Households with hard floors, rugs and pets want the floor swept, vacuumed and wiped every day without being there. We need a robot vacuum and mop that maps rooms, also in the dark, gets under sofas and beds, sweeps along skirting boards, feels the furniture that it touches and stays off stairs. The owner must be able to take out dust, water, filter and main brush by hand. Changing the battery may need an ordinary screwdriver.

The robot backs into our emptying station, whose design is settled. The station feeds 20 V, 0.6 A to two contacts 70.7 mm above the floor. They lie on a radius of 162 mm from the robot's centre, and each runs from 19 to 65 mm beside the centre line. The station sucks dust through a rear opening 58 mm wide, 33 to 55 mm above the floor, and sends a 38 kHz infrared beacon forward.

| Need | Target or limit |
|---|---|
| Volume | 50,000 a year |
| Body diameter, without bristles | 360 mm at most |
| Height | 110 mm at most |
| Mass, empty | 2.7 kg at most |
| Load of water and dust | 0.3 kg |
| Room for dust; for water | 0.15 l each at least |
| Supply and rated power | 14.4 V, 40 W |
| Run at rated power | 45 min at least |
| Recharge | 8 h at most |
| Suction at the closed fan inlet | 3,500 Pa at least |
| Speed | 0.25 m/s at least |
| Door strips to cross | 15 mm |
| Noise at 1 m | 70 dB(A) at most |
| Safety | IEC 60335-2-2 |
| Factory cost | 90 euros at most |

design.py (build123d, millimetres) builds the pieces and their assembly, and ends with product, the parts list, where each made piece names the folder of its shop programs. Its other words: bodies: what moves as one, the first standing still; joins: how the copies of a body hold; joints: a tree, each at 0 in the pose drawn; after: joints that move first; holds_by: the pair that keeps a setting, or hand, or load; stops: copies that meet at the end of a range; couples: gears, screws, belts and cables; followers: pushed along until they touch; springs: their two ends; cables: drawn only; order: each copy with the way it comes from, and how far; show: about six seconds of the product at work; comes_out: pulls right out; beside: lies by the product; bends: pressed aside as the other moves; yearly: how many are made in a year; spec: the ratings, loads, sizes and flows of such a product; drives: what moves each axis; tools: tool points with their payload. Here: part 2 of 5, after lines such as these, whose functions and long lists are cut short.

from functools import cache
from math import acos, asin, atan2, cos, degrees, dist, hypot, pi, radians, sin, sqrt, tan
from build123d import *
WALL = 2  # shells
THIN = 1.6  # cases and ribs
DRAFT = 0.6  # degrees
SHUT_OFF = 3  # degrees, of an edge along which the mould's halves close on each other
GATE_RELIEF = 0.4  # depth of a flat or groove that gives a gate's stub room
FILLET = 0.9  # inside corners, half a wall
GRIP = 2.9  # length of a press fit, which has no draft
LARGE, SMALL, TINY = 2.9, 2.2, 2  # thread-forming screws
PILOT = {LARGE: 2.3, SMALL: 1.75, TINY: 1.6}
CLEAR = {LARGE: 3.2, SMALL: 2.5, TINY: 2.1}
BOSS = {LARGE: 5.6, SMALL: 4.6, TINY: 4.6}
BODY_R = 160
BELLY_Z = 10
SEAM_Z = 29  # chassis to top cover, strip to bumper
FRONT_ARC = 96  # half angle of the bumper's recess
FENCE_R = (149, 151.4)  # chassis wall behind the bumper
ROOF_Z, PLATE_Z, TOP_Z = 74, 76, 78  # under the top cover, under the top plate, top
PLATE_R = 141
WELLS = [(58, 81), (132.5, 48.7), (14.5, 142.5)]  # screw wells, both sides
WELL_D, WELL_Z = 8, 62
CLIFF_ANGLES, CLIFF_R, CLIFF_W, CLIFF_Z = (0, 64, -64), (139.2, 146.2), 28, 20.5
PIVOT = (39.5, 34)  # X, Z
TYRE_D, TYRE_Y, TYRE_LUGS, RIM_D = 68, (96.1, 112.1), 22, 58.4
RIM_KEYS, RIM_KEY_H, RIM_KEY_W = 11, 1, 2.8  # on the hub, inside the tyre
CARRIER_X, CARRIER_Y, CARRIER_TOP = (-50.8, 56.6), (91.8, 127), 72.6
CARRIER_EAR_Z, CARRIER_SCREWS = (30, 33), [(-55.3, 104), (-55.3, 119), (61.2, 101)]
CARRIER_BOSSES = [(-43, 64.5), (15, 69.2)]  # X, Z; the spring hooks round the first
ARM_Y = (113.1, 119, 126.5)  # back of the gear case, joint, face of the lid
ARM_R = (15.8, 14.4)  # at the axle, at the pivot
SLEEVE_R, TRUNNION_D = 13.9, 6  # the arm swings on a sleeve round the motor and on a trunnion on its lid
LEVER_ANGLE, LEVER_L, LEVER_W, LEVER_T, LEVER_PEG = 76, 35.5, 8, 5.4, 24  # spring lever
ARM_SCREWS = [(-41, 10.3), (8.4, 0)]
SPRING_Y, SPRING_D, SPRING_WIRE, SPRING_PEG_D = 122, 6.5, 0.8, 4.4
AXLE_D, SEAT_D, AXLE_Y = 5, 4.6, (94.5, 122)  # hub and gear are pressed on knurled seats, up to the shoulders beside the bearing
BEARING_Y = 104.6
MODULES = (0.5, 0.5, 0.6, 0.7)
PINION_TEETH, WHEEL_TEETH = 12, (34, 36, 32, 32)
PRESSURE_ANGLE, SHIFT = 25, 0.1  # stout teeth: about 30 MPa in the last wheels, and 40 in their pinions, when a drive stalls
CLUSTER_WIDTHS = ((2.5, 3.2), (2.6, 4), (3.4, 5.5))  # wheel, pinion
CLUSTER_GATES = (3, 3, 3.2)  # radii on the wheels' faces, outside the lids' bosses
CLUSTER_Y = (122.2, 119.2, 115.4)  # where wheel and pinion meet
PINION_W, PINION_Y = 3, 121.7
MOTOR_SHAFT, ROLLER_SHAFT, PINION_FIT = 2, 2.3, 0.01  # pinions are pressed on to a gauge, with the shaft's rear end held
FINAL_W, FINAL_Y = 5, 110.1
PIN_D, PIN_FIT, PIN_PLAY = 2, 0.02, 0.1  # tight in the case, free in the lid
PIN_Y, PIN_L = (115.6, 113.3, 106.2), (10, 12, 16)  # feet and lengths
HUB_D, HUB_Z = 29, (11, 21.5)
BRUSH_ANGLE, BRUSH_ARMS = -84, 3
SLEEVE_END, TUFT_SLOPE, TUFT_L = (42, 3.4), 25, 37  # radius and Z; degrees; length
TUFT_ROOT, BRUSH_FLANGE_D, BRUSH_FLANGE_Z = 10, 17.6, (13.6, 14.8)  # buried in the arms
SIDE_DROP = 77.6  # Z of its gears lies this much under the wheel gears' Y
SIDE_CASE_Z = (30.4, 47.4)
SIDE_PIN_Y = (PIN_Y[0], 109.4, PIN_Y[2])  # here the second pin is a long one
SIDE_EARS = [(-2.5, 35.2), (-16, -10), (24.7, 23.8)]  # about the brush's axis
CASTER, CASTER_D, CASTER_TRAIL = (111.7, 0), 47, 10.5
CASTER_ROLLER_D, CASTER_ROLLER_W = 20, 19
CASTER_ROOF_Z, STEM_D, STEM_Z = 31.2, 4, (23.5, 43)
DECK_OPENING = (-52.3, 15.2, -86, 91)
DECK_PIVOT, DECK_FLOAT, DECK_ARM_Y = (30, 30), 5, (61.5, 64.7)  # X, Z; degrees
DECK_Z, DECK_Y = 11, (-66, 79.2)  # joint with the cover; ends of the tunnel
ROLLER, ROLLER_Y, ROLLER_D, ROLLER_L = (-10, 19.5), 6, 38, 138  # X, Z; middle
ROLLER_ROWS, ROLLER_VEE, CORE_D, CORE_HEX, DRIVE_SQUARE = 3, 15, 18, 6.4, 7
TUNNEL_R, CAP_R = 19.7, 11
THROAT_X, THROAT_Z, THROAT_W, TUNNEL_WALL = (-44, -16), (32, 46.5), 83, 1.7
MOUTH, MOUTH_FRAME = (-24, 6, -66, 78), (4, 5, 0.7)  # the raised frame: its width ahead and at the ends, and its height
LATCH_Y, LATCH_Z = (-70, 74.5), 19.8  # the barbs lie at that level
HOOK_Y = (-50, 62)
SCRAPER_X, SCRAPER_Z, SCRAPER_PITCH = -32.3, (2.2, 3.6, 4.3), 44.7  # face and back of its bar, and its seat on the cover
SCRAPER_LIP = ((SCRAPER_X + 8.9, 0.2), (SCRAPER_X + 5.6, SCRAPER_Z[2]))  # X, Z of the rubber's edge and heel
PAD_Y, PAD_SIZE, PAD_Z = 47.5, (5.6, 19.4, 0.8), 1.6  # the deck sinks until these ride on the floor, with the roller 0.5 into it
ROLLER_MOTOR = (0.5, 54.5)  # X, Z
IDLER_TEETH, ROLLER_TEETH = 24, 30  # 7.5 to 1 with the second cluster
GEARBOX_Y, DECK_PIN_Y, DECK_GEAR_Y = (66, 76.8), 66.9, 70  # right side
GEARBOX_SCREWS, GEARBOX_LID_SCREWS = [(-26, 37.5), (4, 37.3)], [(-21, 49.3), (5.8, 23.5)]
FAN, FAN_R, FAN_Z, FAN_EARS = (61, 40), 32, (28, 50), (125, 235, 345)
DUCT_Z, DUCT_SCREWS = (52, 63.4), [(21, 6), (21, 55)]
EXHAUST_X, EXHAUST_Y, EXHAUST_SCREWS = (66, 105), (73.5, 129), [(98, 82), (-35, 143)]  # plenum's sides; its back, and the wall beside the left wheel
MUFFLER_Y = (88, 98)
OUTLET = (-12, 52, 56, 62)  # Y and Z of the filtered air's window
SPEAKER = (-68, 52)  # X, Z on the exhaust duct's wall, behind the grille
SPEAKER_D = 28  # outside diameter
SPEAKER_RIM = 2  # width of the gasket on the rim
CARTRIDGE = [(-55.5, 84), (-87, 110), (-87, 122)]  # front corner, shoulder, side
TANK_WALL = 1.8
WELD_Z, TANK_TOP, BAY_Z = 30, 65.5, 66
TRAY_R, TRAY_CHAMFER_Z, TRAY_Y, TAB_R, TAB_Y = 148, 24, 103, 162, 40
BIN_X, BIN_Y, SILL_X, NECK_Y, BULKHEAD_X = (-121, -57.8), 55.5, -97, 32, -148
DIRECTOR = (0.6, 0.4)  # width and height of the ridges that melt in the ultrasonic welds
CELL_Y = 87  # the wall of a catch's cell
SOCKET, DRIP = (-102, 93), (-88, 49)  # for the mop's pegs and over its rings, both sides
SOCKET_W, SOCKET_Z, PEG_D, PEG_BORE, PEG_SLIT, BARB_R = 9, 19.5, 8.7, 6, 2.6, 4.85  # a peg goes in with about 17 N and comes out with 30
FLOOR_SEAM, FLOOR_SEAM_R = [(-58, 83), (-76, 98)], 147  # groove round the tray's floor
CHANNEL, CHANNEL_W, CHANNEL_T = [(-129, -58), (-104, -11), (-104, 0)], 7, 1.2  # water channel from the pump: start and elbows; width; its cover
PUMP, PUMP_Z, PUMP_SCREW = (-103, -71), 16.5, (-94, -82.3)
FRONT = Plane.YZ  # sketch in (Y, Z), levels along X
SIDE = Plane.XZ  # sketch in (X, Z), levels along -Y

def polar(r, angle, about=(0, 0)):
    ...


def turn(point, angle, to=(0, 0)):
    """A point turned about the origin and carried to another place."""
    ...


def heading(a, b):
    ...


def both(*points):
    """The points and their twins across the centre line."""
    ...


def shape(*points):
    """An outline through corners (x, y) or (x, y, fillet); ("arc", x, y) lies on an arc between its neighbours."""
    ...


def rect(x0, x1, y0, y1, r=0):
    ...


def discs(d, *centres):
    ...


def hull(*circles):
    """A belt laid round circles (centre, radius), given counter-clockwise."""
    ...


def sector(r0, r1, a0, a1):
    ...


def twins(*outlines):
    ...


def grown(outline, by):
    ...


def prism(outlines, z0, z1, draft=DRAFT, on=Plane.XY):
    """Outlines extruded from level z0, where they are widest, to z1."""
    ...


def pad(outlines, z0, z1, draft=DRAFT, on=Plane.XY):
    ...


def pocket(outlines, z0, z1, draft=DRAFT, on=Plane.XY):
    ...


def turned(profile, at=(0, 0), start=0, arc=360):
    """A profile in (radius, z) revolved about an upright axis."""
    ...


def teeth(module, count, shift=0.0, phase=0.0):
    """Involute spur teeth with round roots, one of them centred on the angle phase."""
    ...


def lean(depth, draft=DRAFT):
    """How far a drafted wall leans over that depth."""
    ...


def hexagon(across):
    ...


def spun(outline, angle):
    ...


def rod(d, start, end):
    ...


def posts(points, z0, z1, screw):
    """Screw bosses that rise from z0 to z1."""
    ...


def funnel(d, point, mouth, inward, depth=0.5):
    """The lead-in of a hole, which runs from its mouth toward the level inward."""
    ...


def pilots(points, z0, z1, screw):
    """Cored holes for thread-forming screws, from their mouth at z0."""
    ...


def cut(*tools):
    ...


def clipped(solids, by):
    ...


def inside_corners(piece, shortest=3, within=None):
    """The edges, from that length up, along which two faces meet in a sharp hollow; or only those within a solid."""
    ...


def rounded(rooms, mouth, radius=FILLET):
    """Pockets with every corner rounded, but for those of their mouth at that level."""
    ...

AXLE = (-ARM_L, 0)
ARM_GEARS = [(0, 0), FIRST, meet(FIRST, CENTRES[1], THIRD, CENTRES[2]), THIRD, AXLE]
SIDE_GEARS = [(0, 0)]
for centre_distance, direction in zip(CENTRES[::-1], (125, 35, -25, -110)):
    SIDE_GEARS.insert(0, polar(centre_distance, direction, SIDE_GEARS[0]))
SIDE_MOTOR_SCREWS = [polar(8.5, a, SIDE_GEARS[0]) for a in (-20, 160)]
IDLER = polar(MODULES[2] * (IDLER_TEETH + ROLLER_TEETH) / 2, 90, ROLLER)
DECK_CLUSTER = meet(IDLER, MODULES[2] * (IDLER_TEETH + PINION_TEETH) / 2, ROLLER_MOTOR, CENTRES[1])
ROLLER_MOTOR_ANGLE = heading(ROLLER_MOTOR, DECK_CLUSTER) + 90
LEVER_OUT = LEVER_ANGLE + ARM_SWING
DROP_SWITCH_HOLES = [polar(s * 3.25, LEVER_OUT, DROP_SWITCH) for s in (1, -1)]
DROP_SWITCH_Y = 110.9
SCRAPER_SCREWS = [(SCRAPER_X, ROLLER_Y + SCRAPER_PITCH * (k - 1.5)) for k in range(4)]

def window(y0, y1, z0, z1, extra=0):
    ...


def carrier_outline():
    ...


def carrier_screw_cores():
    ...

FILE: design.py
def make_right_carrier():
    (x0, x1), (y0, y1) = CARRIER_X, CARRIER_Y
    back = y0 + 1.8
    with BuildPart() as carrier:
        pad(carrier_outline(), y0, y1)
        pocket(shape((x0 + 1.8, 0), (x1 - 1.8, 0), (x1 - 1.8, CARRIER_TOP - 1.8, 6), (x0 + 1.8, CARRIER_TOP - 1.8, 6)), y1, back)
        pad(discs(2 * SLEEVE_R + 4.6, PIVOT), back - 0.1, ARM_Y[0] - 0.3)
        pad(rect(PIVOT[0] - 1, PIVOT[0] + 1, PIVOT[1] + SLEEVE_R + 1, CARRIER_TOP - 1), back - 0.1, ARM_Y[0] - 0.6)  # braces the arm's bearing
        pad(rect(x0 - 8.6, x0 + 1, *CARRIER_EAR_Z), y0, y1 - 3)
        pad(rect(x1 - 1, x1 + 8.6, *CARRIER_EAR_Z), y0, 106)
        fillet(inside_corners(carrier.part), FILLET)
        pocket(discs(2 * SLEEVE_R + 0.3, PIVOT), ARM_Y[0], y0 - 1)
        funnel(2 * SLEEVE_R + 0.28, PIVOT, ARM_Y[0] - 0.3, y0)
        cut(carrier_screw_cores())
        for angle, side, depth in ((LEVER_OUT, 1, 2.8), (LEVER_ANGLE, -1, 9)):  # the lever's two stops; the one that bears the robot is tied to both walls
            face = side * (LEVER_W / 2 - lean(ARM_Y[0] + 1.5 - back))
            stop = shape(*[turn((r, face + side * t), angle, PIVOT) for r, t in ((33, 0), (42, 0), (42, depth), (33, depth))])
            pad(stop & grown(carrier_outline(), -0.9), back - 0.1, ARM_Y[1] - 2)
        add(posts(CARRIER_BOSSES, back - 0.1, y1, SMALL) + posts(DROP_SWITCH_HOLES, back - 0.1, DROP_SWITCH_Y, TINY))
        x, z = CARRIER_BOSSES[0]
        pad(rect(x0 + 1, x, z - 1, z + 1), back - 0.1, SPRING_Y - SPRING_D / 2 - 0.5)  # ties the spring's post to the wall
        cut(pilots(CARRIER_BOSSES, y1, y1 - 14, SMALL), pilots(DROP_SWITCH_HOLES, DROP_SWITCH_Y, DROP_SWITCH_Y - 8, TINY))
        pocket(rect(12, 19, 56, 61, 2), y0 - 1, back + 1, 0)  # way for the switch's lead
        pocket(shape((12.2, y0 + 1), (19.2, y1 + 1), (0, y1 + 1), (0, y0 + 1)), -70, 0, 0, FRONT)  # follows the belly
        pocket(rect(x1 - 8, x1 + 5, 10, 39), y1 + 1, 119)  # clears the cliff sensor
        pocket(rect(x1 - 8, x1 + 5, 10, CARRIER_TOP + 2), y1 + 1, y1 - 3)  # and the exhaust duct
    return carrier.part


def mirrored(piece):
    with BuildPart() as twin:
        add(mirror(piece, Plane.XZ, mode=Mode.PRIVATE))
    return twin.part


def make_left_carrier():
    return mirrored(make_right_carrier())


def make_carrier_cover():
    """The arm's outer bearing; flat, so that one piece serves both sides."""
    x0, top, front = CARRIER_X[0] + 0.4, CARRIER_TOP - 0.4, PIVOT[0] + 8
    with BuildPart() as cover:
        pad(shape((x0, 20), (-24, 20), (-20, 15.5), (35, 16.5), (37, 20), (42, 22), (42, 28), (front, 30), (front, top, 3), (x0, top, 7.6)), -THIN / 2, THIN / 2, 0)
        pocket([discs(CLEAR[SMALL], *CARRIER_BOSSES), discs(TRUNNION_D + 0.2, PIVOT)], -1, 1, 0)
    return cover.part


def arm_outline(inset):
    return hull((AXLE, ARM_R[0] - inset), ((0, 0), ARM_R[1] - inset))


def cluster_seat(stage):
    return CLUSTER_Y[stage] - CLUSTER_WIDTHS[stage][1] - 0.2


def pin_seat(centre, foot, top):
    """A gear pin is pressed on to the floor of its seat; the lid holds its other end."""
    pocket(discs(PIN_D - PIN_FIT, centre), top, foot, 0)
    if top - foot > GRIP + 0.4:
        pocket(discs(PIN_D + 0.12, centre), top, foot + GRIP, 0.5)
    funnel(PIN_D - PIN_FIT, centre, top, foot, 0.3)


def pin_guide(centre, mouth, tip):
    """The hole in a lid that finds a gear pin's tip."""
    pocket(discs(PIN_D + PIN_PLAY, centre), mouth, tip + 0.1, 0)
    funnel(PIN_D + PIN_PLAY, centre, mouth, tip, min(0.6, (tip - mouth) / 2))


def gate_track(stage, centre, roof):
    """A groove in a lid, in which the stub of a cluster's gate runs free."""
    r = CLUSTER_GATES[stage]
    pocket(discs(2 * r + 1.8, centre)[0] - discs(2 * r - 1.8, centre)[0], roof, roof + GATE_RELIEF, 0)


def spigot(centre, r, angles, face, depth):
    """A lid's tapered tongue, which finds the inside of the case's wall before the pins reach their holes."""
    pad(Pos(*centre) * sector(r - 1.7, r - 0.05, *angles), face, face - depth, 4)


def make_right_gear_case():
    back, joint, _ = ARM_Y
    floor, deep, disc = back + THIN, FINAL_Y - 0.5, discs(RIM_D - 3.8, AXLE)[0]
    _, first, second, third, _ = ARM_GEARS
    with BuildPart() as case:
        pad(arm_outline(0), back, joint, 1)
        pad(arm_outline(-1.2) & disc, back, back + 2.4, 0)
        pad(disc, back, back - THIN, 0)
        pad(discs(5, second), back, TYRE_Y[1] + 0.5, 0)
        pad(spun(rect(10, LEVER_L, -LEVER_W / 2, LEVER_W / 2, 1), LEVER_ANGLE), back, back + LEVER_T)
        pad(discs(SPRING_PEG_D, polar(LEVER_PEG, LEVER_ANGLE)), back + LEVER_T - 0.5, CARRIER_Y[1] - 0.5)  # ends close under the cover, which traps the spring's hook
        pocket(spun(rect(16.5, LEVER_L - 2, -LEVER_W / 2 + 1.9, LEVER_W / 2 - 1.9, 1), LEVER_ANGLE), back, back + LEVER_T - WALL)
        pad(discs(2 * SLEEVE_R), back, CARRIER_Y[0] + 1)
        fillet(inside_corners(case.part, 6 * SLEEVE_R), THIN / 4)  # round the sleeve
        pocket(discs(25.1), CARRIER_Y[0], back)
        pad(hull((AXLE, 13.9), (third, 7.3)), back - THIN, deep - THIN, 1)
        pad([discs(14.4, AXLE), discs(5, third)], deep - THIN, BEARING_Y - 1)
        fillet(inside_corners(case.part, 15).filter_by_position(Axis.Z, deep - THIN - 0.1, back - THIN + 0.1), THIN / 2)
        cut(rounded(prism(arm_outline(THIN), joint, floor), joint, THIN / 2), rounded(prism(hull((AXLE, 12.3), (third, 5.7)), floor, deep, 1), floor, THIN / 2))
        pad(discs(5, first), floor, cluster_seat(0))
        fillet(inside_corners(case.part, 15, prism(discs(6, first), back, joint, 0)[0]).filter_by_position(Axis.Z, floor - 0.1, joint), THIN / 2)
        pad(discs(4.6, second), floor, cluster_seat(1), 0)
        add(posts(ARM_SCREWS, floor, joint - 0.6, SMALL))
        pad(discs(BOSS[SMALL], *ARM_SCREWS), joint - 0.6, joint, 25)
        cut(pilots(ARM_SCREWS, joint, floor - 0.7, SMALL))
        pocket(discs(11.4, AXLE), deep, BEARING_Y + GRIP, 3)
        pocket(discs(10.96, AXLE), BEARING_Y + GRIP, BEARING_Y, 0)  # seat of a 685 bearing
        pocket(discs(9, AXLE), BEARING_Y, BEARING_Y - 2, 0)
        pocket([discs(6.6), discs(3.2, (0, 8.5), (0, -8.5))], back, floor, 0)  # face of a 370 motor
        pin_seat(first, PIN_Y[0], cluster_seat(0))
        pin_seat(second, PIN_Y[1], cluster_seat(1))
        pin_seat(third, PIN_Y[2], deep)
    return case.part


def make_left_gear_case():
    return mirrored(make_right_gear_case())


def make_right_gear_lid():
    _, joint, face = ARM_Y
    roof, collar, journal = face - 1.5, joint - 3.8, FINAL_Y + FINAL_W + 2.2
    _, first, second, third, _ = ARM_GEARS
    mouths = (roof, CLUSTER_Y[1] + CLUSTER_WIDTHS[1][0] + 0.2, joint)
    with BuildPart() as lid:
        pad(arm_outline(0.1), joint, face, 5)
        fillet(lid.edges().group_by(Axis.Z)[-1], 1.5)
        cut(rounded(prism(arm_outline(0.1 + THIN), joint, roof, 5), joint, THIN / 2))
        add(clipped(prism(discs(7.8, *ARM_SCREWS), roof + 0.3, joint), prism(arm_outline(1.1), joint, face, 5)[0]))
        pad(discs(6.8, *ARM_SCREWS), joint, collar)  # collars, which find the case's posts before the pins reach their holes
        pocket(discs(BOSS[SMALL] + 0.25, *ARM_SCREWS), collar, joint, 1)
        pad(discs(TRUNNION_D), face, CARRIER_Y[1] + THIN - 0.3, 0)
        pad(discs(TRUNNION_D), CARRIER_Y[1] + THIN - 0.3, CARRIER_Y[1] + THIN, 40)
        pocket(discs(3), CARRIER_Y[1] + THIN, face, 0)
        pad(discs(9, AXLE), roof, journal)
        pad(discs(8.4, third), roof, CLUSTER_Y[0])
        pad(discs(5, third), CLUSTER_Y[0], mouths[2])
        pad(discs(4.6, second), roof, mouths[1])
        pocket(discs(6, AXLE), face, AXLE_Y[1] + 0.3)
        pocket(discs(SEAT_D + 0.2, AXLE), face, FINAL_Y, 0)
        funnel(SEAT_D + 0.2, AXLE, journal, face, 0.8)
        pocket(discs(5.6, third), face, roof - 1.4)
        pocket(discs(4.8, *ARM_SCREWS), face, joint + WALL)
        pocket(discs(CLEAR[SMALL], *ARM_SCREWS), joint, joint + 3, 0)
        gate_track(0, first, roof)
        for centre, mouth, foot, length in zip((first, second, third), mouths, PIN_Y, PIN_L):
            pin_guide(centre, mouth, foot + length)
    return lid.part


def make_left_gear_lid():
    return mirrored(make_right_gear_lid())


def make_pinion(shaft):
    with BuildPart() as pinion:
        pad(teeth(MODULES[0], PINION_TEETH, SHIFT), 0, PINION_W, 0)
        pocket(discs(shaft - PINION_FIT), 0, PINION_W, 0)
    return pinion.part


def make_cluster(stage):
    """The wheel of one stage over the pinion of the next."""
    wheel, pinion = CLUSTER_WIDTHS[stage]
    with BuildPart() as cluster:
        pad(teeth(MODULES[stage], WHEEL_TEETH[stage], -SHIFT), 0, wheel, 0)
        pad(teeth(MODULES[stage + 1], PINION_TEETH, SHIFT), 0, -pinion, 0)
        pocket(discs(PIN_D + 0.15), -pinion, wheel, 0)
        if wheel > 3:
            pocket(discs(14)[0] - discs(2 * CLUSTER_GATES[stage] + 1.4)[0], wheel, wheel / 2, 0)
    return cluster.part


def final_teeth(hub):
    """The last wheel of the train, cored to a web round its hub."""
    pad(teeth(MODULES[3], WHEEL_TEETH[3], -SHIFT), 0, FINAL_W, 0)
    pocket(discs(16.4)[0] - discs(hub)[0], FINAL_W, 2.2, 0)


def make_axle_gear():
    with BuildPart() as gear:
        final_teeth(9)
        pad(discs(8.6), FINAL_W, FINAL_W + 1.9, 0)
        pad(discs(6.8), 0, -0.5, 0)
        pocket(discs(SEAT_D - 0.06), -1, FINAL_W + 2, 0)
        funnel(SEAT_D - 0.06, (0, 0), -0.5, 0, 0.3)
    return gear.part


def make_grooved_pin(d, length, groove, seat_d, collar):
    """A steel pin along Z, whose nose has the groove for an E-clip DIN 6799 3.2; only its collar has the full diameter."""
    (g0, g1), r = groove, seat_d / 2
    shoulders = [(r, collar[0]), (d / 2, collar[0] + 0.3), (d / 2, collar[1]), (r, collar[1] + 0.3)] if collar else []
    with BuildPart() as pin:
        with BuildSketch(Plane.XZ):
            add(shape((0, 0), (r - 0.3, 0), (r, 0.3), (r, g0), (GROOVE_D / 2, g0), (GROOVE_D / 2, g1), (r, g1), *shoulders,
                      (r, length - 0.3), (r - 0.3, length), (0, length)))
        revolve(axis=Axis.Z)
    return pin.part


GROOVE_D = 3.2
AXLE_PIN = (AXLE_D, AXLE_Y[1] - AXLE_Y[0], (0.95, 1.6), SEAT_D, (BEARING_Y - AXLE_Y[0], FINAL_Y - 0.5 - AXLE_Y[0]))
STEM_PIN = (STEM_D, STEM_Z[1] - STEM_Z[0], (1.2, 1.85), STEM_D, None)


def make_axle():
    return make_grooved_pin(*AXLE_PIN)


def rim(middle):
    """The hub as the tyre is moulded round it: drafted both ways from its middle, where a row of keys takes drive and side loads."""
    half, r = (TYRE_Y[1] - TYRE_Y[0]) / 2, RIM_D / 2
    drum = turned(shape((0, middle - half), (r - 0.2, middle - half), (r, middle), (r - 0.2, middle + half), (0, middle + half)))
    keys = [spun(rect(r - 1, r + RIM_KEY_H, -4, 4), 360 / RIM_KEYS * k) for k in range(RIM_KEYS)]
    return [drum, *prism(keys, middle - RIM_KEY_W / 2, middle + RIM_KEY_W / 2, 0)]


def make_hub():
    y0, y1 = TYRE_Y
    r, bore = RIM_D / 2, SEAT_D / 2 - 0.03
    with BuildPart() as hub:
        add(rim(sum(TYRE_Y) / 2))
        with BuildSketch(Plane.XZ):
            add(shape((0, y0), (bore, y0), (bore, y0 + GRIP), (bore + lean(5), BEARING_Y - 0.5), (bore + 0.3, BEARING_Y), (3.4, BEARING_Y), (3.4, BEARING_Y - 1.6),
                      (4.8, BEARING_Y - 1.6), (5, y0 + 1.8, FILLET), (r - 1.9, y0 + 1.8, FILLET), (r - 1.6, y1), (0, y1)))
        revolve(axis=Axis.Z, mode=Mode.SUBTRACT)
        pad([spun(rect(4, r - 1, -0.55, 0.55), 60 * k) for k in range(6)], y0 + 1.5, y0 + 4.5, 0)
    return hub.part


def make_tyre():
    """Two rows of staggered lugs, moulded on to the hub."""
    half, r = (TYRE_Y[1] - TYRE_Y[0]) / 2, TYRE_D / 2
    pitch, root = 360 / TYRE_LUGS, r - 2.3
    with BuildPart() as tyre:
        for way, phase in ((1, 0), (-1, pitch / 2)):
            points = []
            for a in [phase + pitch * k for k in range(TYRE_LUGS)]:
                points += [polar(root, a - 0.37 * pitch), polar(r - 0.25, a - 0.27 * pitch), ("arc", *polar(r, a)), polar(r - 0.25, a + 0.27 * pitch), polar(root, a + 0.37 * pitch)]
            pad(shape(*points), 0, way * half)
        cut(rim(0))
    return tyre.part


# ---------------------------------------------------------------- side brush, about its own axis
SIDE_ROOMS = (9.8, 10.3, 10.9, 12.5)  # inside the case, round the three clusters and the brush gear


def side_outline(extra):
    _, first, second, third, output = SIDE_GEARS
    return hull((output, SIDE_ROOMS[3] + extra), (SIDE_MOTOR_SCREWS[0], 3 + extra), *[(centre, r + extra) for centre, r in zip((first, second, third), SIDE_ROOMS)])


def side_ears():
    return [hull((ear, 3.4), (polar(4, heading(ear, (2, 10)), ear), 4)) for ear in SIDE_EARS]


def make_side_gear_case():
    z0, z1 = SIDE_CASE_Z
    floor = z0 + THIN
    _, first, second, third, _ = SIDE_GEARS
    with BuildPart() as case:
        pad(side_outline(THIN), z1 - WALL, z0)
        pad([side_outline(THIN), side_ears()], z1 - WALL, z1, 0)
        pocket(side_outline(0), z1, floor)
        pad(discs(11.8), z0, HUB_Z[1] + 0.4)
        for stage, centre in enumerate((first, second)):
            pad(discs(5, centre), floor, cluster_seat(stage) - SIDE_DROP)
        fillet(inside_corners(case.part).filter_by_position(Axis.Z, z0 - 1, floor + 1), THIN / 2)
        pad(discs(5, third), z0, SIDE_PIN_Y[2] - SIDE_DROP - 1.3)
        pad(discs(11.8), floor, floor + 0.3, 0)
        pad(discs(5, third), floor, floor + 0.2, 0)
        for stage, centre in enumerate((first, second)):
            pin_seat(centre, SIDE_PIN_Y[stage] - SIDE_DROP, cluster_seat(stage) - SIDE_DROP)
        pocket(discs(8.4), floor + 1, HUB_Z[1])
        funnel(8.38, (0, 0), floor + 0.3, z0)
        pin_seat(third, SIDE_PIN_Y[2] - SIDE_DROP, floor + 0.2)
        pocket(discs(CLEAR[LARGE], *SIDE_EARS), z1 - WALL, z1, 0)
    return case.part


def make_side_gear_lid():
    z, shoulder, tip = SIDE_CASE_Z[1], FINAL_Y + FINAL_W + 0.15 - SIDE_DROP, FINAL_Y + 1 - SIDE_DROP
    motor, first, second, third, output = SIDE_GEARS
    mouths = (z, CLUSTER_Y[1] + CLUSTER_WIDTHS[1][0] + 0.2 - SIDE_DROP, ARM_Y[1] - SIDE_DROP)
    with BuildPart() as lid:
        pad([side_outline(THIN), side_ears()], z, z + THIN, 0)
        spigot(output, SIDE_ROOMS[3], (212, 304), z, 5)
        spigot(third, SIDE_ROOMS[2], (135, 205), z, 5)
        spigot(second, SIDE_ROOMS[1], (72, 118), z, 2.8)
        pad(discs(4.6, second), z, mouths[1])
        pad(discs(5, third), z, mouths[2])
        pad(discs(6.4), z, shoulder)
        pad(discs(4.3), shoulder, tip + 0.8)  # pivot of the brush gear
        pad(discs(4.3 - 2 * lean(shoulder - tip - 0.8)), tip + 0.8, tip, 30)
        pocket(discs(3.2), z + THIN, shoulder + 1.85)
        pocket([discs(6.6, motor), discs(2.2, *SIDE_MOTOR_SCREWS), discs(CLEAR[LARGE], *SIDE_EARS)], z, z + THIN, 0)
        gate_track(0, first, z)
        for centre, mouth, foot, length in zip((first, second, third), mouths, SIDE_PIN_Y, (PIN_L[0], PIN_L[2], PIN_L[2])):
            pin_guide(centre, mouth, foot + length - SIDE_DROP)
    return lid.part


def make_brush_gear():
    level = FINAL_Y - SIDE_DROP
    with BuildPart() as gear:
        final_teeth(8.2)
        pad(discs(8.2), 0, HUB_Z[1] - level)
        pad(hexagon(6.5), HUB_Z[1] - level, HUB_Z[0] + 4.2 - level)
        pocket(discs(4.55), FINAL_W, -7)
        cut(pilots([(0, 0)], HUB_Z[0] + 4.2 - level, -8.5, LARGE))
    return gear.part


def tuft_place(arm=0):
    """The mouth of an arm's sleeve; Z points along the bristles."""
    slope = radians(TUFT_SLOPE)
    return Rot(0, 0, 360 / BRUSH_ARMS * arm) * Location(Plane((SLEEVE_END[0], 0, SLEEVE_END[1]), x_dir=(0, 1, 0), z_dir=(cos(slope), 0, -sin(slope))))


def tuft_root(on=Plane.XY):
    """The fused end of the filaments, with a head that locks it in the arm."""
    return prism(rect(-1.5, 1.5, -0.7, 0.7, 0.6), 1.5 - TUFT_ROOT, 0, 0, on) + prism(rect(-1.8, 1.8, -0.9, 0.9, 0.6), -TUFT_ROOT, 1.5 - TUFT_ROOT, 0, on)


def brush_core():
    """The rigid hub as the arms are moulded round it: a boss, and a flange with holes that key the rubber."""
    (z0, z1), (f0, f1) = HUB_Z, BRUSH_FLANGE_Z
    flange = discs(BRUSH_FLANGE_D)[0] - discs(1.6, *[polar(7.1, 30 + 60 * k) for k in range(6)])
    return prism(discs(9.2), f0, z0, 0) + prism(flange, f0, f1, 0) + prism(discs(11.6), f1, z1)


def make_brush_hub():
    z0, z1 = HUB_Z
    with BuildPart() as hub:
        add(brush_core())
        pocket(spun(hexagon(6.6), -BRUSH_ANGLE), z1, z0 + 4.2)
        pocket(discs(6.8), z0, z0 + 2.4, 2)
        pocket(discs(CLEAR[LARGE]), z0, z1, 0)
    return hub.part

def make_side_brush():
    """The soft dome and arms, moulded over the hub and the tufts' roots."""
    z0, z1 = HUB_Z
    r, neck = HUB_D / 2, polar(-5, -TUFT_SLOPE, SLEEVE_END)
    edge = [polar(t, 90 - TUFT_SLOPE, neck) for t in (1.6, -1.6)]
    with BuildPart() as brush:
        with BuildSketch(Plane.XZ):
            add(shape((0, z0), (5.6, z0), ("arc", 10.8, z0 + 2.5), (r, z0 + 7.6), (r - 0.1, z1), (r - 2, z1), (r - 2.3, z0 + 7.8), (9.8, z0 + 5.2), (0, z0 + 5.2)))
        revolve(axis=Axis.Z)
        arm = prism(shape((8, z0 + 1.2), ("arc", 24, z0 - 0.9), edge[1], edge[0], ("arc", 24, z0 + 2.3), (8, z0 + 4.2)), -2.4, 2.4, 0, SIDE)
        collar = prism(shape((7.5, z0 + 0.8), (13.5, z0 + 0.4), (13.5, z0 + 6.5), (7.5, z0 + 3)), -3.3, 3.3, 0, SIDE)
        sleeve = prism(rect(-2.8, 2.8, -2.1, 2.1, 1), -5.5, 0, 0, Plane(tuft_place()))
        add([s.rotate(Axis.Z, 360 / BRUSH_ARMS * k) for s in arm + collar + sleeve for k in range(BRUSH_ARMS)])
        cut(brush_core(), *[tuft_root(Plane(tuft_place(k))) for k in range(BRUSH_ARMS)])
    return brush.part


def make_tuft():
    """Nylon filaments that fan out from their fused root."""
    with BuildPart() as tuft:
        add(tuft_root())
        pad(rect(-1.8, 1.8, -1, 1, 0.85), 0, 1, 0)
        add([rod(0.66, (0.7 * i, 0.45 * j, 0.5), (1.35 * i + 0.3 * j, 1.3 * j, TUFT_L - abs(i) * 0.5)) for i in range(-2, 3) for j in (-1, 1)])
    return tuft.part


# ---------------------------------------------------------------- caster, about its swivel axis
def caster_pin_core():
    return rod(2.94, (-CASTER_TRAIL, 12, BELLY_Z), (-CASTER_TRAIL, -60, BELLY_Z))


def caster_cone(inset):
    """An oblique cone from the swivel's rim down to the lip round the roller."""
    rim, lip = Plane((0, 0, 17 + inset / 2)), Plane((-8.2, 0, 5.6 + inset))
    return Solid.make_loft([Wire.make_circle(CASTER_D / 2 - inset, rim), Wire.make_circle(14.6 - inset, lip)], ruled=True)


def make_caster_swivel():
    x, half, top = -CASTER_TRAIL, CASTER_ROLLER_W / 2 + 0.4, BELLY_Z + CASTER_ROLLER_D / 2 + 1
    reach = CASTER_ROLLER_D / 2 + 0.8
    well = shape((x - reach + 2.6, -half), (x + reach - 2.6, -half), ("arc", x + reach, 0), (x + reach - 2.6, half), (x - reach + 2.6, half), ("arc", x - reach, 0))
    with BuildPart() as swivel:
        add(caster_cone(0))
        pad(discs(CASTER_D), 17, top + 1.8)
        cut(caster_cone(2), prism(discs(CASTER_D - 3.88), top + 2, 18))
        add(clipped(prism(grown(well, 1.7), 5, top + 1.8), (caster_cone(1) + prism(discs(CASTER_D - 2), 17.5, 30, 0)).solid()))
        add(clipped(prism(discs(STEM_D + 4.6), 5, CASTER_ROOF_Z - 0.1), (caster_cone(1) + prism(discs(CASTER_D - 2), 17.5, 40, 0)).solid()))
        fillet([e for e in inside_corners(swivel.part) if e.center().Z > BELLY_Z and abs(e.center().X) < STEM_D + 1 and abs(e.center().Y) < half and e.length < CASTER_D], FILLET)
        add(clipped(prism([rect(x - 2.8, x + 2.8, s * half, s * (half + 4)) for s in (1, -1)], 5, BELLY_Z + 3.5), caster_cone(1)))
        cut(rounded(prism(well, 4, top), 4))
        pocket(discs(STEM_D - 0.06), CASTER_ROOF_Z, STEM_Z[0], 0)
        cut(caster_pin_core())
    return swivel.part


def make_caster_roller():
    half, r = CASTER_ROLLER_W / 2, CASTER_ROLLER_D / 2
    with BuildPart() as roller:
        with BuildSketch(Plane.XZ):
            add(shape((1.7, -half), (3.2, -half), (3.4, -1), (5.6, -1), (5.8, -half + 0.4), (r - 2.6, -half + 0.4), ("arc", r, 0), (r - 2.6, half - 0.4),
                      (5.8, half - 0.4), (5.6, 1), (3.4, 1), (3.2, half), (1.7, half), (1.6, 0)))
        revolve(axis=Axis.Z)
    return roller.part


def make_caster_stem():
    return make_grooved_pin(*STEM_PIN)


# ---------------------------------------------------------------- brush deck
def tunnel(r, y0, y1, bottom):
    """An arch over the roller between two ends that lean in."""
    arch = prism(hull((ROLLER, r), ((ROLLER[0], ROLLER[1] - 60), r + lean(60))), -y1 - 1, -y0 + 1, 0, SIDE)
    return clipped(arch, prism(rect(-60, 40, y0, y1), bottom, 60)[0])


def throat_section(extra=0):
    return rect(ROLLER_Y - THROAT_W / 2 - extra, ROLLER_Y + THROAT_W / 2 + extra, THROAT_Z[0] - extra, THROAT_Z[1] + extra, 2 + extra)


def deck_side_cores():
    throat = prism(throat_section(lean(30)), THROAT_X[0] - 30, THROAT_X[1], DRAFT, FRONT)[0]
    return {"-X": [throat.fillet(FILLET, throat.edges().group_by(Axis.X)[-1])],
            "-Y": prism(rect(-36, 16, DECK_Z + WALL, 46) - rect(11.6, 20, 0, LATCH_Z - 0.05), GEARBOX_Y[0], 120, 0, SIDE)
            + prism(discs(PILOT[SMALL], *GEARBOX_SCREWS), GEARBOX_Y[0], GEARBOX_Y[0] - 8.6, DRAFT, SIDE)}


def deck_undersides():
    """The tapered steel that forms the undersides of the throat, the hinge arms and their pins."""
    (px, pz), (a0, a1), x = DECK_PIVOT, DECK_ARM_Y, ROLLER[0]
    side, low = THROAT_W / 2 + TUNNEL_WALL + 0.2, THROAT_Z[0] - TUNNEL_WALL

    def standing(x0, x1, y0, y1, top):
        return prism(grown(rect(x0, x1, y0, y1), lean(top - DECK_Z, SHUT_OFF)), DECK_Z, top, SHUT_OFF)

    ahead = prism(shape((12.8, DECK_Z), (60, DECK_Z), (60, pz - 4), (14.4, pz - 4)), -90, 90, 0, SIDE)[0]
    return {"throat": standing(THROAT_X[0] - 1, x - 15, ROLLER_Y - side, ROLLER_Y + side, low),
            "arms": clipped([s for way in (1, -1) for s in standing(10, px + 12, way * (a0 - 0.4), way * (a1 + 0.4), pz - 4)], ahead),
            "pins": [s for way in (1, -1) for s in standing(px - 3.5, px + 3.5, way * (a1 - 0.2), way * 73.6, pz)]}


def make_deck():
    (y0, y1), (px, pz), (a0, a1) = DECK_Y, DECK_PIVOT, DECK_ARM_Y
    x, wall, end = ROLLER[0], TUNNEL_WALL, DECK_OPENING[3] - 1
    side, low, steel = THROAT_W / 2 + wall, THROAT_Z[0] - wall, deck_undersides()
    with BuildPart() as deck:
        add(tunnel(TUNNEL_R + wall, y0 - 1, y1 + wall, DECK_Z))
        add(tunnel(CAP_R + 0.2 + wall, y1, end, DECK_Z))
        pad([rect(x + 16, 12.8, -84, end), rect(-50, x - 16, -84, ROLLER_Y - side - 2), rect(-50, x - 16, ROLLER_Y + side + 2, end), rect(-40, 10, y1, end)], DECK_Z, DECK_Z + WALL, 0)
        fillet(inside_corners(deck.part).filter_by_position(Axis.Y, y0, end - 1), FILLET)
        pad(rect(THROAT_X[0], THROAT_X[1] + wall, ROLLER_Y - side - 0.2, ROLLER_Y + side + 0.2), low, THROAT_Z[1] + wall)
        add(clipped(prism(shape((x - 21.6, DECK_Z), (x - 22.4, low), (x - 16, low), (x - 16, DECK_Z)), -y1, -y0, 0, SIDE), steel["throat"][0]))
        fillet(inside_corners(deck.part, THROAT_W), FILLET)
        pad([rect(x + 20, 12.8, LATCH_Y[0] - 5, -a0 - 1), rect(x + 20, 12.8, LATCH_Y[1] - 4, LATCH_Y[1] + 4)], DECK_Z + WALL, LATCH_Z - 0.05)  # ledges for the cover's barbs
        for sx, sz in GEARBOX_SCREWS:
            add(clipped(prism(hull(((sx, sz), 2.4), ((sx, sz - 20), 2.7)), GEARBOX_Y[0] + 1, GEARBOX_Y[0] - 11, 0, SIDE), prism(rect(-40, 20, y0 - 2, y0 + 10.2), 20, 45)[0]))
        for way, tail in ((1, px + 4), (-1, px + 11)):  # hinge arms; the right one has the stops
            arm = shape((x + 19, DECK_Z), (12.8, DECK_Z), (14.4, pz - 4), (tail, pz - 4), (tail - 0.3, pz + 4, 2), (x + 11, pz + 4))
            add(clipped(prism(arm, -way * (a0 - 1), -way * (a1 + 1), 0, SIDE), prism(rect(-10, 60, way * (a0 - 0.15), way * (a1 + 0.15)), DECK_Z - 1, 50)[0]))
        cut(steel["pins"])
        add([rod(5, (px, way * (a1 - 1), pz), (px, way * 72.6, pz)) for way in (1, -1)])
        cut(rounded(tunnel(TUNNEL_R, y0 - 3, y1, DECK_Z - 1) + tunnel(CAP_R + 0.2, y1 - 2, end - THIN, DECK_Z - 1), DECK_Z - 1))
        pocket([rect(SCRAPER_X - 4, SCRAPER_X - 1.4, y - 4.1, y + 4.1) for y in HOOK_Y], DECK_Z - 1, DECK_Z + 3, 0)
        cut(*deck_side_cores().values())
    return deck.part


def make_throat_boot():
    """Pushed into the throat; its thin lip is drawn 0.3 into the bay's wall, and slides there as the deck floats. Sketches in (Y, Z), levels along X."""
    x, rim, flare = THROAT_X[0], CARTRIDGE[0][0] + 0.65 + TANK_WALL - lean(32) - 0.3, 32
    with BuildPart() as boot:
        pad(throat_section(0.2), x, x + 3)
        pad(throat_section(1.5), rim + 4.2, x)
        pad(throat_section(4.2), rim, rim + 4.2, flare)
        pocket(throat_section(3.6), rim, rim + 7.6, flare)
        pocket(throat_section(-1.1), rim, x + 3, 0)
    return boot.part


ROLLER_ROOMS = (10.2, 11, 10)  # inside the case, round the roller's gear, the motor's screws and the cluster


def gearbox_outline(extra):
    return hull(*[(centre, r + extra) for centre, r in zip((ROLLER, ROLLER_MOTOR, DECK_CLUSTER), ROLLER_ROOMS)])


def make_roller_gear_case():
    y0, y1 = GEARBOX_Y
    floor, seat, r = y0 + THIN, DECK_GEAR_Y - 0.3, TUNNEL_R + TUNNEL_WALL
    with BuildPart() as case:
        end_wall = hull((ROLLER, r), (GEARBOX_SCREWS[1], 3.6), (GEARBOX_SCREWS[0], 3.4)) & rect(-40, 20, DECK_Z + WALL + 0.1, 70)
        pad([end_wall, gearbox_outline(1.5), discs(27.7, ROLLER_MOTOR), discs(5.2, *GEARBOX_LID_SCREWS)], y0, floor, 0)
        pad(gearbox_outline(1.5), floor, y1, 1)
        add(posts(GEARBOX_LID_SCREWS, floor, y1, SMALL))
        cut(rounded(prism(gearbox_outline(0), y1, floor, 1), y1, 0.6))
        pad([discs(5, IDLER, DECK_CLUSTER), discs(15.6, ROLLER)], floor, seat, 0)
        cut(pilots(GEARBOX_LID_SCREWS, y1, floor, SMALL))
        for centre in (IDLER, DECK_CLUSTER):
            pin_seat(centre, DECK_PIN_Y, seat)
        pocket(discs(12.9, ROLLER), seat, y0)
        funnel(12.88, ROLLER, seat, y0)
        pocket([discs(CLEAR[SMALL], *GEARBOX_SCREWS), discs(10.1, ROLLER_MOTOR),
                discs(2.8, *[polar(s * 8, ROLLER_MOTOR_ANGLE, ROLLER_MOTOR) for s in (1, -1)])], y0, floor + 1, 0)  # face of a 385 motor
    return case.part


def make_roller_gear_lid():
    y, tip = GEARBOX_Y[1], DECK_PIN_Y + PIN_L[1]
    with BuildPart() as lid:
        pad([gearbox_outline(1.4), discs(5.4, *GEARBOX_LID_SCREWS)], y, y + THIN, 0)
        spigot(ROLLER, ROLLER_ROOMS[0], (190, 335), y, 3)
        spigot(ROLLER_MOTOR, ROLLER_ROOMS[1], (-10, 120), y, 3)
        pad([discs(5, IDLER, DECK_CLUSTER), discs(5.6, ROLLER_MOTOR)], y + THIN, tip + 1.1, 0)
        away = heading(DECK_CLUSTER, IDLER)
        pad(Pos(*IDLER) * sector(1.6, 3, away - 80, away + 80), y, y - 3.2)  # keeps the idler in its track
        pad(discs(8.6, ROLLER), y, y - 2.3, 0)
        gate_track(1, DECK_CLUSTER, y)
        for centre in (IDLER, DECK_CLUSTER):
            pin_guide(centre, y, tip)
        pocket(discs(ROLLER_SHAFT + 0.9, ROLLER_MOTOR), y, tip, 0)
        pocket([discs(5.2, ROLLER), discs(CLEAR[SMALL], *GEARBOX_LID_SCREWS)], y - 2.3, y + THIN, 0)
        funnel(5.2, ROLLER, y - 2.3, y, 0.8)
    return lid.part


def make_idler():
    with BuildPart() as idler:
        pad(teeth(MODULES[2], IDLER_TEETH, -SHIFT), 0, 3.5, 0)
        pocket(discs(PIN_D + 0.15), 0, 3.5, 0)
        pocket(discs(9.6)[0] - discs(5.6)[0], 3.5, 1.6, 0)
    return idler.part


def square(across_flats):
    return rect(-across_flats / 2, across_flats / 2, -across_flats / 2, across_flats / 2, 0.8)


def make_roller_gear():
    mouth = GEARBOX_Y[0] + 0.3 - DECK_GEAR_Y
    with BuildPart() as gear:
        pad(teeth(MODULES[2], ROLLER_TEETH, SHIFT), 0, 3.5, 0)
        pad(discs(12.6), 0, mouth)
        pad(discs(12.6), 3.5, 4.2, 0)
        pad(discs(5), 4.2, 8.4)
        pocket(square(DRIVE_SQUARE + 0.2), mouth, mouth + 6.4)
        pocket(discs(2), 8.4, 4.2)
    return gear.part


def dovetail(gap):
    return [(CORE_D / 2 - 1.2, -1.1 - gap), (CORE_D / 2 - 3 - gap, -1.9 - gap), (CORE_D / 2 - 3 - gap, 1.9 + gap), (CORE_D / 2 - 1.2, 1.1 + gap)]


def core_section():
    groove = shape((CORE_D, -1.1), *dovetail(0), (CORE_D, 1.1))
    return (discs(CORE_D)[0] - [f for k in range(2 * ROLLER_ROWS) for f in spun(groove, 180 / ROLLER_ROWS * k)] - hexagon(CORE_HEX)).face()


def make_roller_core():
    with BuildPart() as core:
        pad(core_section(), -ROLLER_L / 2, ROLLER_L / 2, 0)
    return core.part


def row_foot():
    """A row lies along Y, with X pointing away from the roller's axis."""
    pad(shape((CORE_D / 2 + 0.6, -1.05), *dovetail(-0.05), (CORE_D / 2 + 0.6, 1.05)), -ROLLER_L / 2 + 0.1, ROLLER_L / 2 - 0.1, 0, SIDE)


def row_tip(z):
    """Where a row's tip stands: a shallow V along the roller."""
    return polar(ROLLER_D / 2 - 0.1, ROLLER_VEE * (1 - 4 * abs(z) / ROLLER_L))


def make_roller_blade():
    root, end = CORE_D / 2 + 0.6, ROLLER_L / 2 - 1
    with BuildPart() as blade:
        row_foot()
        sections = [SIDE.offset(z) * shape((root, -0.9), (x, y - 0.6), (x, y + 0.6), (root, 0.9)) for z in (-end, -end / 2, 0, end / 2, end) for x, y in [row_tip(z)]]
        loft(sections, ruled=True)
    return blade.part


def make_bristle_row():
    root, count = CORE_D / 2 + 0.6, 45
    pitch = (ROLLER_L - 5) / (count - 1)
    with BuildPart() as row:
        row_foot()
        tufts = [(z, degrees(atan2(*row_tip(z)[::-1]))) for z in [pitch * (k - (count - 1) / 2) for k in range(count)]]
        add([s for z, a in tufts for s in prism(shape((root, -0.8), polar(ROLLER_D / 2, a - 8), polar(ROLLER_D / 2, a + 8), (root, 0.8)), z - 1.2, z + 1.2, 0, SIDE)])
    return row.part


def roller_plug():
    """A hexagon in the core and a flange that traps the rows; Z = 0 on the core's end."""
    pad(discs(21), 0, WALL, 0)
    pad(hexagon(CORE_HEX + 0.06), 0, -5, 0)


def make_drive_plug():
    with BuildPart() as plug:
        roller_plug()
        pad(square(DRIVE_SQUARE), WALL, 7.8)
        chamfer(plug.edges().group_by(Axis.Z)[-1], 0.4)
        pocket(discs(3.6), -5, 6.2)
    return plug.part


def make_idle_plug():
    with BuildPart() as plug:
        roller_plug()
        pad(discs(4.2), WALL, WALL + 0.6, 0)
        pocket(discs(2.94), -4, WALL + 1, 0)
    return plug.part


def make_end_cap():
    with BuildPart() as cap:
        outline = shape((-CAP_R, 0), (-CAP_R, DECK_Z - ROLLER[1], 1), (CAP_R, DECK_Z - ROLLER[1], 1), (CAP_R, 0), ("arc", 0, CAP_R))
        pad(outline, 0, 6)
        pocket(grown(outline, -1.5) - discs(10.2)[0], 0, 4.5)
        fillet(inside_corners(cap.part), THIN / 2)
        pocket(discs(6.96), 0, 3.2, 0)  # seat of a 683 bearing
        pocket(discs(5.4), 3.2, 4.5, 0)
    return cap.part


def cover_hump(lift):
    """The brush cover's skin, humped under the scraper and bevelled at both ends."""
    x0, x1, y0, y1 = DECK_OPENING
    z = SCRAPER_Z[2] + lift
    side = shape((x0, 9.6 + lift), (SCRAPER_X - 6, z), (MOUTH[0] + 2, z), ("arc", -6, z + 0.9), (x1, 9 + lift), (x1, 20), (x0, 20))
    front = shape((y0, 9.4 + lift), (y0 + 12, z - 0.5), (y1 - 8, z - 0.5), (y1, 9.4 + lift), (y1, 20), (y0, 20))
    return (prism(side, -100, 100, 0, SIDE)[0] & prism(front, -60, 20, 0, FRONT)[0]).solid()


def latch_springs(back, top):
    """The taper of the brush cover's two U springs and of the steel within them, ahead of that X."""
    outlines = [rect(back, 30, y - 4.5, y + 4.5) for y in LATCH_Y]
    return prism(outlines, DECK_Z, 8, 0) + prism(outlines, DECK_Z, top, SHUT_OFF)


def latch_barbs(top):
    """Under the springs' barbs, up to that level, for the tapered steel that forms them."""
    return prism([rect(DECK_OPENING[1] - 4, DECK_OPENING[1] - 0.7, y - 2.3, y + 2.3) for y in LATCH_Y], 7, top, SHUT_OFF)


def rear_hooks(back, top):
    """The taper of the brush cover's rear hooks and of the steel under their barbs, ahead of that X."""
    return prism([rect(back, SCRAPER_X - 0.05, y - 4.2, y + 4.2) for y in HOOK_Y], 4, top, SHUT_OFF)


def make_brush_cover():
    x0, x1, y0, y1 = DECK_OPENING
    outline, front = rect(x0 + 0.7, x1 - 1.3, y0 + 0.7, y1 - 0.7, 2.5), x1 - 1.3
    catch, hook, (ahead, ends, frame) = DECK_Z + WALL + 0.05, SCRAPER_X - 1.35, MOUTH_FRAME
    end_wall = (-GEARBOX_Y[0] - THIN, -GEARBOX_Y[0])
    with BuildPart() as cover:
        add(clipped(prism(outline, DECK_Z, 0), cover_hump(0)))
        add(clipped(prism(rect(MOUTH[0] + 4, MOUTH[1] + ahead, MOUTH[2] - ends, MOUTH[3] + ends, 0.8), DECK_Z - 1, SCRAPER_Z[2] + 0.05), cover_hump(-frame)))
        cut((prism(rect(MOUTH[1] + 1.2, MOUTH[1] + ahead - 1.2, MOUTH[2] + 1, MOUTH[3] - 1), 0, DECK_Z, 0)[0] - cover_hump(0.3 - frame)).solid())
        cut(clipped(prism(grown(outline, -1.5), DECK_Z + 1, 0), cover_hump(1.7)))
        pocket(rect(*MOUTH, 1), DECK_Z, 0, 0)
        inside = cover_hump(0.8)
        add(clipped(prism(rect(ROLLER[0] - 21.6, ROLLER[0] - 20.1, end_wall[0], 88.5), 0, DECK_Z), inside))  # stiffens the mouth's rear edge
        fillet(inside_corners(cover.part, 100).filter_by_position(Axis.X, ROLLER[0] - 22, ROLLER[0] - 20), THIN / 2)
        add(clipped(posts(SCRAPER_SCREWS, 0, DECK_Z - 0.3, SMALL)
                    + prism([rect(ROLLER[0] + s * 7 - 0.8, ROLLER[0] + s * 7 + 0.8, 79, 86) for s in (1, -1)], 0, DECK_Z - 0.1)
                    + prism(rect(ROLLER[0] - 5, ROLLER[0] + 5, 83.5, 85.3), 0, DECK_Z + 4), inside))  # bosses, and the bed of the end cap
        rib = (prism(rect(ROLLER[0] - 21, front - 1, *end_wall), 0, DECK_Z)[0] + prism(rect(ROLLER[0] - TUNNEL_R + 0.1, ROLLER[0] + TUNNEL_R - 0.1, *end_wall), 0, DECK_Z + WALL)
               - prism(discs(2 * ROLLER_ROOMS[0] + 3.3, ROLLER), 60, 70, 0, SIDE))
        add(clipped(rib.solids(), inside))  # shuts the tunnel's right end under the gear case
        cut(pilots(SCRAPER_SCREWS, SCRAPER_Z[2], DECK_Z, SMALL))
        top = LATCH_Z + 1.5

        # U springs with a barb; pulling their tabs frees the barbs and lifts the cover off
        spring = shape((front - 0.75, 9), (front + 0.3, 9), (front + 0.52, top - 1.3), (front + 3.4, top - 1.3), (front + 3.6, 10.6), (front + 9.5, 10.6), (front + 9.5, 12.2),
                       (front + 5.1, 12.2), (front + 4.9, top), (front - 0.53, top))
        barb = shape((front - 0.75, 9), (front - 0.2, 9), (front - 0.2, top), (front - 0.6, top), (front - 1.9, LATCH_Z + 0.3), (front - 1.9, LATCH_Z), (front - 1.1, LATCH_Z))
        cut(latch_barbs(DECK_Z + 1))
        add(clipped(latch_springs(0, top + 1), prism(spring, -y1, -y0, 0, SIDE)[0]))
        add(clipped(latch_barbs(top + 1), prism(barb, -y1, -y0, 0, SIDE)[0]))

        # Rear hooks
        barb = shape((hook - 1.5, 5), (hook - 0.25, 5), (hook - 0.1, catch), (hook + 0.75, catch), (hook + 0.75, catch + 0.4), (hook - 0.3, catch + 2), (hook - 1.2, catch + 2))
        pocket([rect(hook - 0.4, hook + 1.3, y - 4.5, y + 4.5) for y in HOOK_Y], 0, DECK_Z + 1, 0)
        add(clipped(rear_hooks(x0, catch + 3), prism(barb, -y1, -y0, 0, SIDE)[0]))
    return cover.part


def pad_outline(extra):
    x, y = PAD_SIZE[0] / 2 + extra, PAD_SIZE[1] / 2 + extra
    return rect(-x, x, -y, y)


def make_scraper():
    """A bar whose bosses pass through the lip and bear on the cover, so that the screws squeeze the rubber by an eighth only."""
    face, back, seat = SCRAPER_Z
    with BuildPart() as bar:
        pad(rect(SCRAPER_X - 4.7, SCRAPER_X + 5, *MOUTH[2:], 1), back, face, 8)
        pad(discs(5.2, *SCRAPER_SCREWS), back, seat, 0)
        pad([ring - bore for ring, bore in zip(discs(6, *SCRAPER_SCREWS), discs(4.2, *SCRAPER_SCREWS))], face, face - 0.3, 20)
        pocket([Pos(SCRAPER_X, ROLLER_Y + side * PAD_Y) * pad_outline(0.2) for side in (1, -1)], face, PAD_Z + PAD_SIZE[2], 0)
        cut([turned(shape((0, face), (1.95, face), (1.95, face + 0.25), (CLEAR[SMALL] / 2, face + 0.95), (CLEAR[SMALL] / 2, seat), (0, seat)), p) for p in SCRAPER_SCREWS])
    return bar.part


def make_scraper_lip():
    x, (_, back, seat) = SCRAPER_X, SCRAPER_Z
    with BuildPart() as lip:
        pad(shape((x - 4.7, seat), (x - 4.7, back - 0.1), (x + 5.2, back - 0.1), (x + 8.3, -0.2), *SCRAPER_LIP), -MOUTH[3], -MOUTH[2], 0, SIDE)
        pocket(discs(5.3, *SCRAPER_SCREWS), back - 1, seat, 0)
    return lip.part


def make_scraper_pad():
    with BuildPart() as cloth:
        pad(pad_outline(0), 0, PAD_SIZE[2], 0)
    return cloth.part


# ---------------------------------------------------------------- air duct from the filter to the fan
DUCT_X = CARTRIDGE[0][0] + 4  # its mouth


def duct_plan(inset):
    y0, y1, r = OUTLET[0] - 2 + inset, OUTLET[1] + 2 - inset, 17 - inset
    back = DUCT_X - 3 * bool(inset)
    return shape((back, y0), (-25 - inset / 3, y0), (21 - inset / 3, 12 + inset), polar(r, -72, FAN), ("arc", *polar(r, 10, FAN)), polar(r, 100, FAN), (21, 50 - inset), (-25, y1), (back, y1))


def make_duct():
    z0, z1 = DUCT_Z
    with BuildPart() as duct:
        pad(duct_plan(0), z0, z1)
        pad([hull(((x, y), 3.6), ((x, y + way * 7), 4)) for (x, y), way in zip(DUCT_SCREWS, (1, -1))], z0, z0 + THIN, 0)
        cut(rounded(prism(duct_plan(THIN), z1, z0 + THIN), z1, THIN / 2))
        pocket([discs(25, FAN), discs(CLEAR[LARGE], *DUCT_SCREWS)], z0, z0 + THIN, 0)
    return duct.part


def make_duct_cover():
    z = DUCT_Z[1]
    with BuildPart() as cover:
        pad(duct_plan(0), z, z + THIN, 0)
        pad((duct_plan(THIN + 0.15) - duct_plan(THIN + 1.35)) & rect(DUCT_X + 2, 90, -30, 70), z, z - 1.2, 0)  # tongue of the weld
    return cover.part


def make_duct_gasket():
    with BuildPart() as foam:
        pad(window(*OUTLET, 3.2) - window(*OUTLET), 0, 3, 0)
    return foam.part


def make_fan_gasket():
    with BuildPart() as foam:
        pad(discs(33)[0] - discs(25)[0], 0, 3, 0)
    return foam.part


# ---------------------------------------------------------------- exhaust duct from the fan to the grille
EXHAUST_FLOOR = SEAM_Z + THIN


def exhaust_plan(inset, outside=170):
    """A plenum ahead of the left wheel, and a way past the cliff sensor and the wheel; the body's own wall and roof close it."""
    (x0, x1), (y0, y1), a = EXHAUST_X, EXHAUST_Y, radians(CLIFF_ANGLES[1])
    x, y, slant = x0 + inset, y1 + inset, CLIFF_R[0] - WALL - 0.1 + inset
    return shape((x, y0 + inset), (x1 - inset, y0 + inset), (x1 - inset, outside), (-outside, outside), (-outside, y),
                 ((slant - y * sin(a)) / cos(a), y), (x, (slant - x * cos(a)) / sin(a)))


def speaker_core():
    x, z = SPEAKER
    return rod(SPEAKER_D - 2 * SPEAKER_RIM, (x, EXHAUST_Y[1] - 1, z), (x, 190, z))


def fan_notch():
    """The duct is lowered over the fan's outlet."""
    foot, top = SEAM_Z - 1, FAN_Z[1] + 0.2
    return prism(grown(rect(FAN[0] + 10.8, FAN[0] + FAN_R, EXHAUST_Y[0] - 2, FAN[1] + 36.2), lean(top - foot, SHUT_OFF)), foot, top, SHUT_OFF)


def make_exhaust_duct():
    (x0, x1), y, (wx, wy) = EXHAUST_X, EXHAUST_Y[1], WELLS[2]
    inside = discs(2 * FENCE_R[0] - 0.3)[0] + sector(FENCE_R[0] - 5, BODY_R - WALL - 0.25, FRONT_ARC + 1.4, 140)
    top = PLATE_Z - 0.2
    with BuildPart() as duct:
        pad(exhaust_plan(0) & inside, SEAM_Z, EXHAUST_FLOOR, 0)
        pad(exhaust_plan(0) & inside, EXHAUST_FLOOR, top)
        cut(rounded(prism(exhaust_plan(WALL - lean(top - EXHAUST_FLOOR), 180), top, EXHAUST_FLOOR), top))
        pocket(discs(2 * PLATE_R + 5.2), PLATE_Z, ROOF_Z, 0)
        pocket([sector(PLATE_R, 170, 0, FRONT_ARC + 2), sector(BODY_R - 4.6, 170, FRONT_ARC, 140)], PLATE_Z, ROOF_Z, 0)
        pad([rect(x, x + 3.5, MUFFLER_Y[1], MUFFLER_Y[1] + 1.8) for x in (x0 + 1, x1 - 4.5)], EXHAUST_FLOOR, ROOF_Z - 8, 0.5)  # the muffler leans on these
        cut(fan_notch(), speaker_core())
        r = FENCE_R[0] + 0.5
        cut(turned(shape((r - 1.5, SEAM_Z), (r, SEAM_Z), (r, SEAM_Z + 1.5)), arc=FRONT_ARC + 1))  # clears the fillet at the fence's root
        pocket([spun(rect(CLIFF_R[0] - 0.1, 160, -CLIFF_W / 2 - 2.2, CLIFF_W / 2 + 2.2), CLIFF_ANGLES[1]), hull(((wx, wy), WELL_D / 2 + 1.9), ((wx, wy + 9), WELL_D / 2 + 2)),
                discs(CLEAR[SMALL], *EXHAUST_SCREWS)], SEAM_Z, EXHAUST_FLOOR + FILLET, 0)
        pocket([hull(((x, z), 2.5), ((x, z + 20), 2.9)) for x, z in CARRIER_BOSSES], -y + 1, -y - 3, 0, SIDE)  # for the heads of the carrier cover's screws
        pocket(hull(((101.5, 69), 2), ((101.5, 80), 2.2)), x1 - 3, x1 + 1, 0, FRONT)  # for the cliff sensor's lead
    return duct.part


def make_muffler():
    """Open-cell foam across the whole plenum: 8 l/s pass it at 5 m/s."""
    half = (EXHAUST_X[1] - EXHAUST_X[0]) / 2 - WALL + 0.5
    with BuildPart() as foam:
        pad(rect(-half, half, 0, ROOF_Z - EXHAUST_FLOOR, 1), 0, MUFFLER_Y[1] - MUFFLER_Y[0], 0)
    return foam.part


# ---------------------------------------------------------------- dust and water cartridge
def tank_plan(inset, corners=CARTRIDGE, radius=BODY_R - 0.2):
    y = corners[-1][1]
    side = [*corners, (-sqrt(radius ** 2 - y ** 2), y)]
    plan = shape(*side, ("arc", -radius, 0), *[(x, -y) for x, y in side[::-1]])
    return grown(plan, -inset) if inset else plan


def tab_outline(inset):
    return discs(2 * (TAB_R - inset))[0] & rect(-170, -130, inset - TAB_Y, TAB_Y - inset)


def tray_body(inset):
    """The lower shell: chamfered at the rim but for the tab under the emptying port, and cut back under the catches."""
    corners = [CARTRIDGE[0], CARTRIDGE[1], (CARTRIDGE[1][0] - 6, TRAY_Y)]
    z = BELLY_Z + inset
    slope = (BODY_R - TRAY_R) / (TRAY_CHAMFER_Z - BELLY_Z)
    cone = turned(shape((0, z), (TRAY_R - inset / 2, z), (TRAY_R - inset / 2 + 22 * slope, z + 22), (0, z + 22)))
    return (clipped(prism(tank_plan(inset, corners, BODY_R - 0.6), WELD_Z, z - 1), cone)[0] + prism(tab_outline(inset), WELD_Z, z)).solid()


def partitions():
    """Middle lines of the walls that both shells share: the bin with its neck, and the catches' cells, which are open to the fingers and shut toward water and pump."""
    x, y, neck, cell = BIN_X[0] - 0.9, BIN_Y + 0.9, NECK_Y + 0.9, CARTRIDGE[1][0] - 0.9
    sides = [line for s in (1, -1) for line in ((x, x, s * neck, s * y), (-170, x, s * neck, s * neck), (cell, cell, s * CELL_Y, s * 111), (-150, cell, s * CELL_Y, s * CELL_Y))]
    return sides + [(BULKHEAD_X, BULKHEAD_X, -neck, neck)]


def walls(lines, half=1.05):
    """One outline for walls along these middle lines (x0, x1, y0, y1)."""
    strips = [rect(min(x0, x1) - half, max(x0, x1) + half, min(y0, y1) - half, max(y0, y1) + half) for x0, x1, y0, y1 in lines]
    return strips[0] + strips[1:]


def channel(width, eye):
    """The water's way from the pump to both drip valves."""
    way, r = [*CHANNEL, (DRIP[0], 0)], width / 2
    legs = [hull((a, r), (b, r)) for a, b in (*zip(way, way[1:]), both(DRIP))]
    return (legs[0] + legs[1:] + discs(eye, *both(DRIP))).face()


def socket_outline(extra):
    r = SOCKET_W / 2 + extra
    return twins(hull((SOCKET, r), ((SOCKET[0], SOCKET[1] + 3), r)))


def floor_seam(inset):
    """The line that runs round the tray's floor and its tab, inside the edge."""
    return (tank_plan(inset, FLOOR_SEAM, FLOOR_SEAM_R) + tab_outline(TRAY_R - FLOOR_SEAM_R + inset)).face()


def tray_bores():
    """The ways through the floor: the mop's sockets, and the bore of the pump's nipple."""
    return prism(socket_outline(lean(SOCKET_Z - BELLY_Z)), BELLY_Z, SOCKET_Z) + prism(discs(1.1, CHANNEL[0]), BELLY_Z + CHANNEL_T + DIRECTOR[1], PUMP_Z + 2)


def socket_drains():
    """Slots in the sockets' collars: what runs in at a finger window drains here."""
    x, y = SOCKET
    return prism(twins(rect(x - 7, x + 7, y + 2.4, y + 4.8)), SOCKET_Z + 1, BELLY_Z + TANK_WALL, SHUT_OFF)
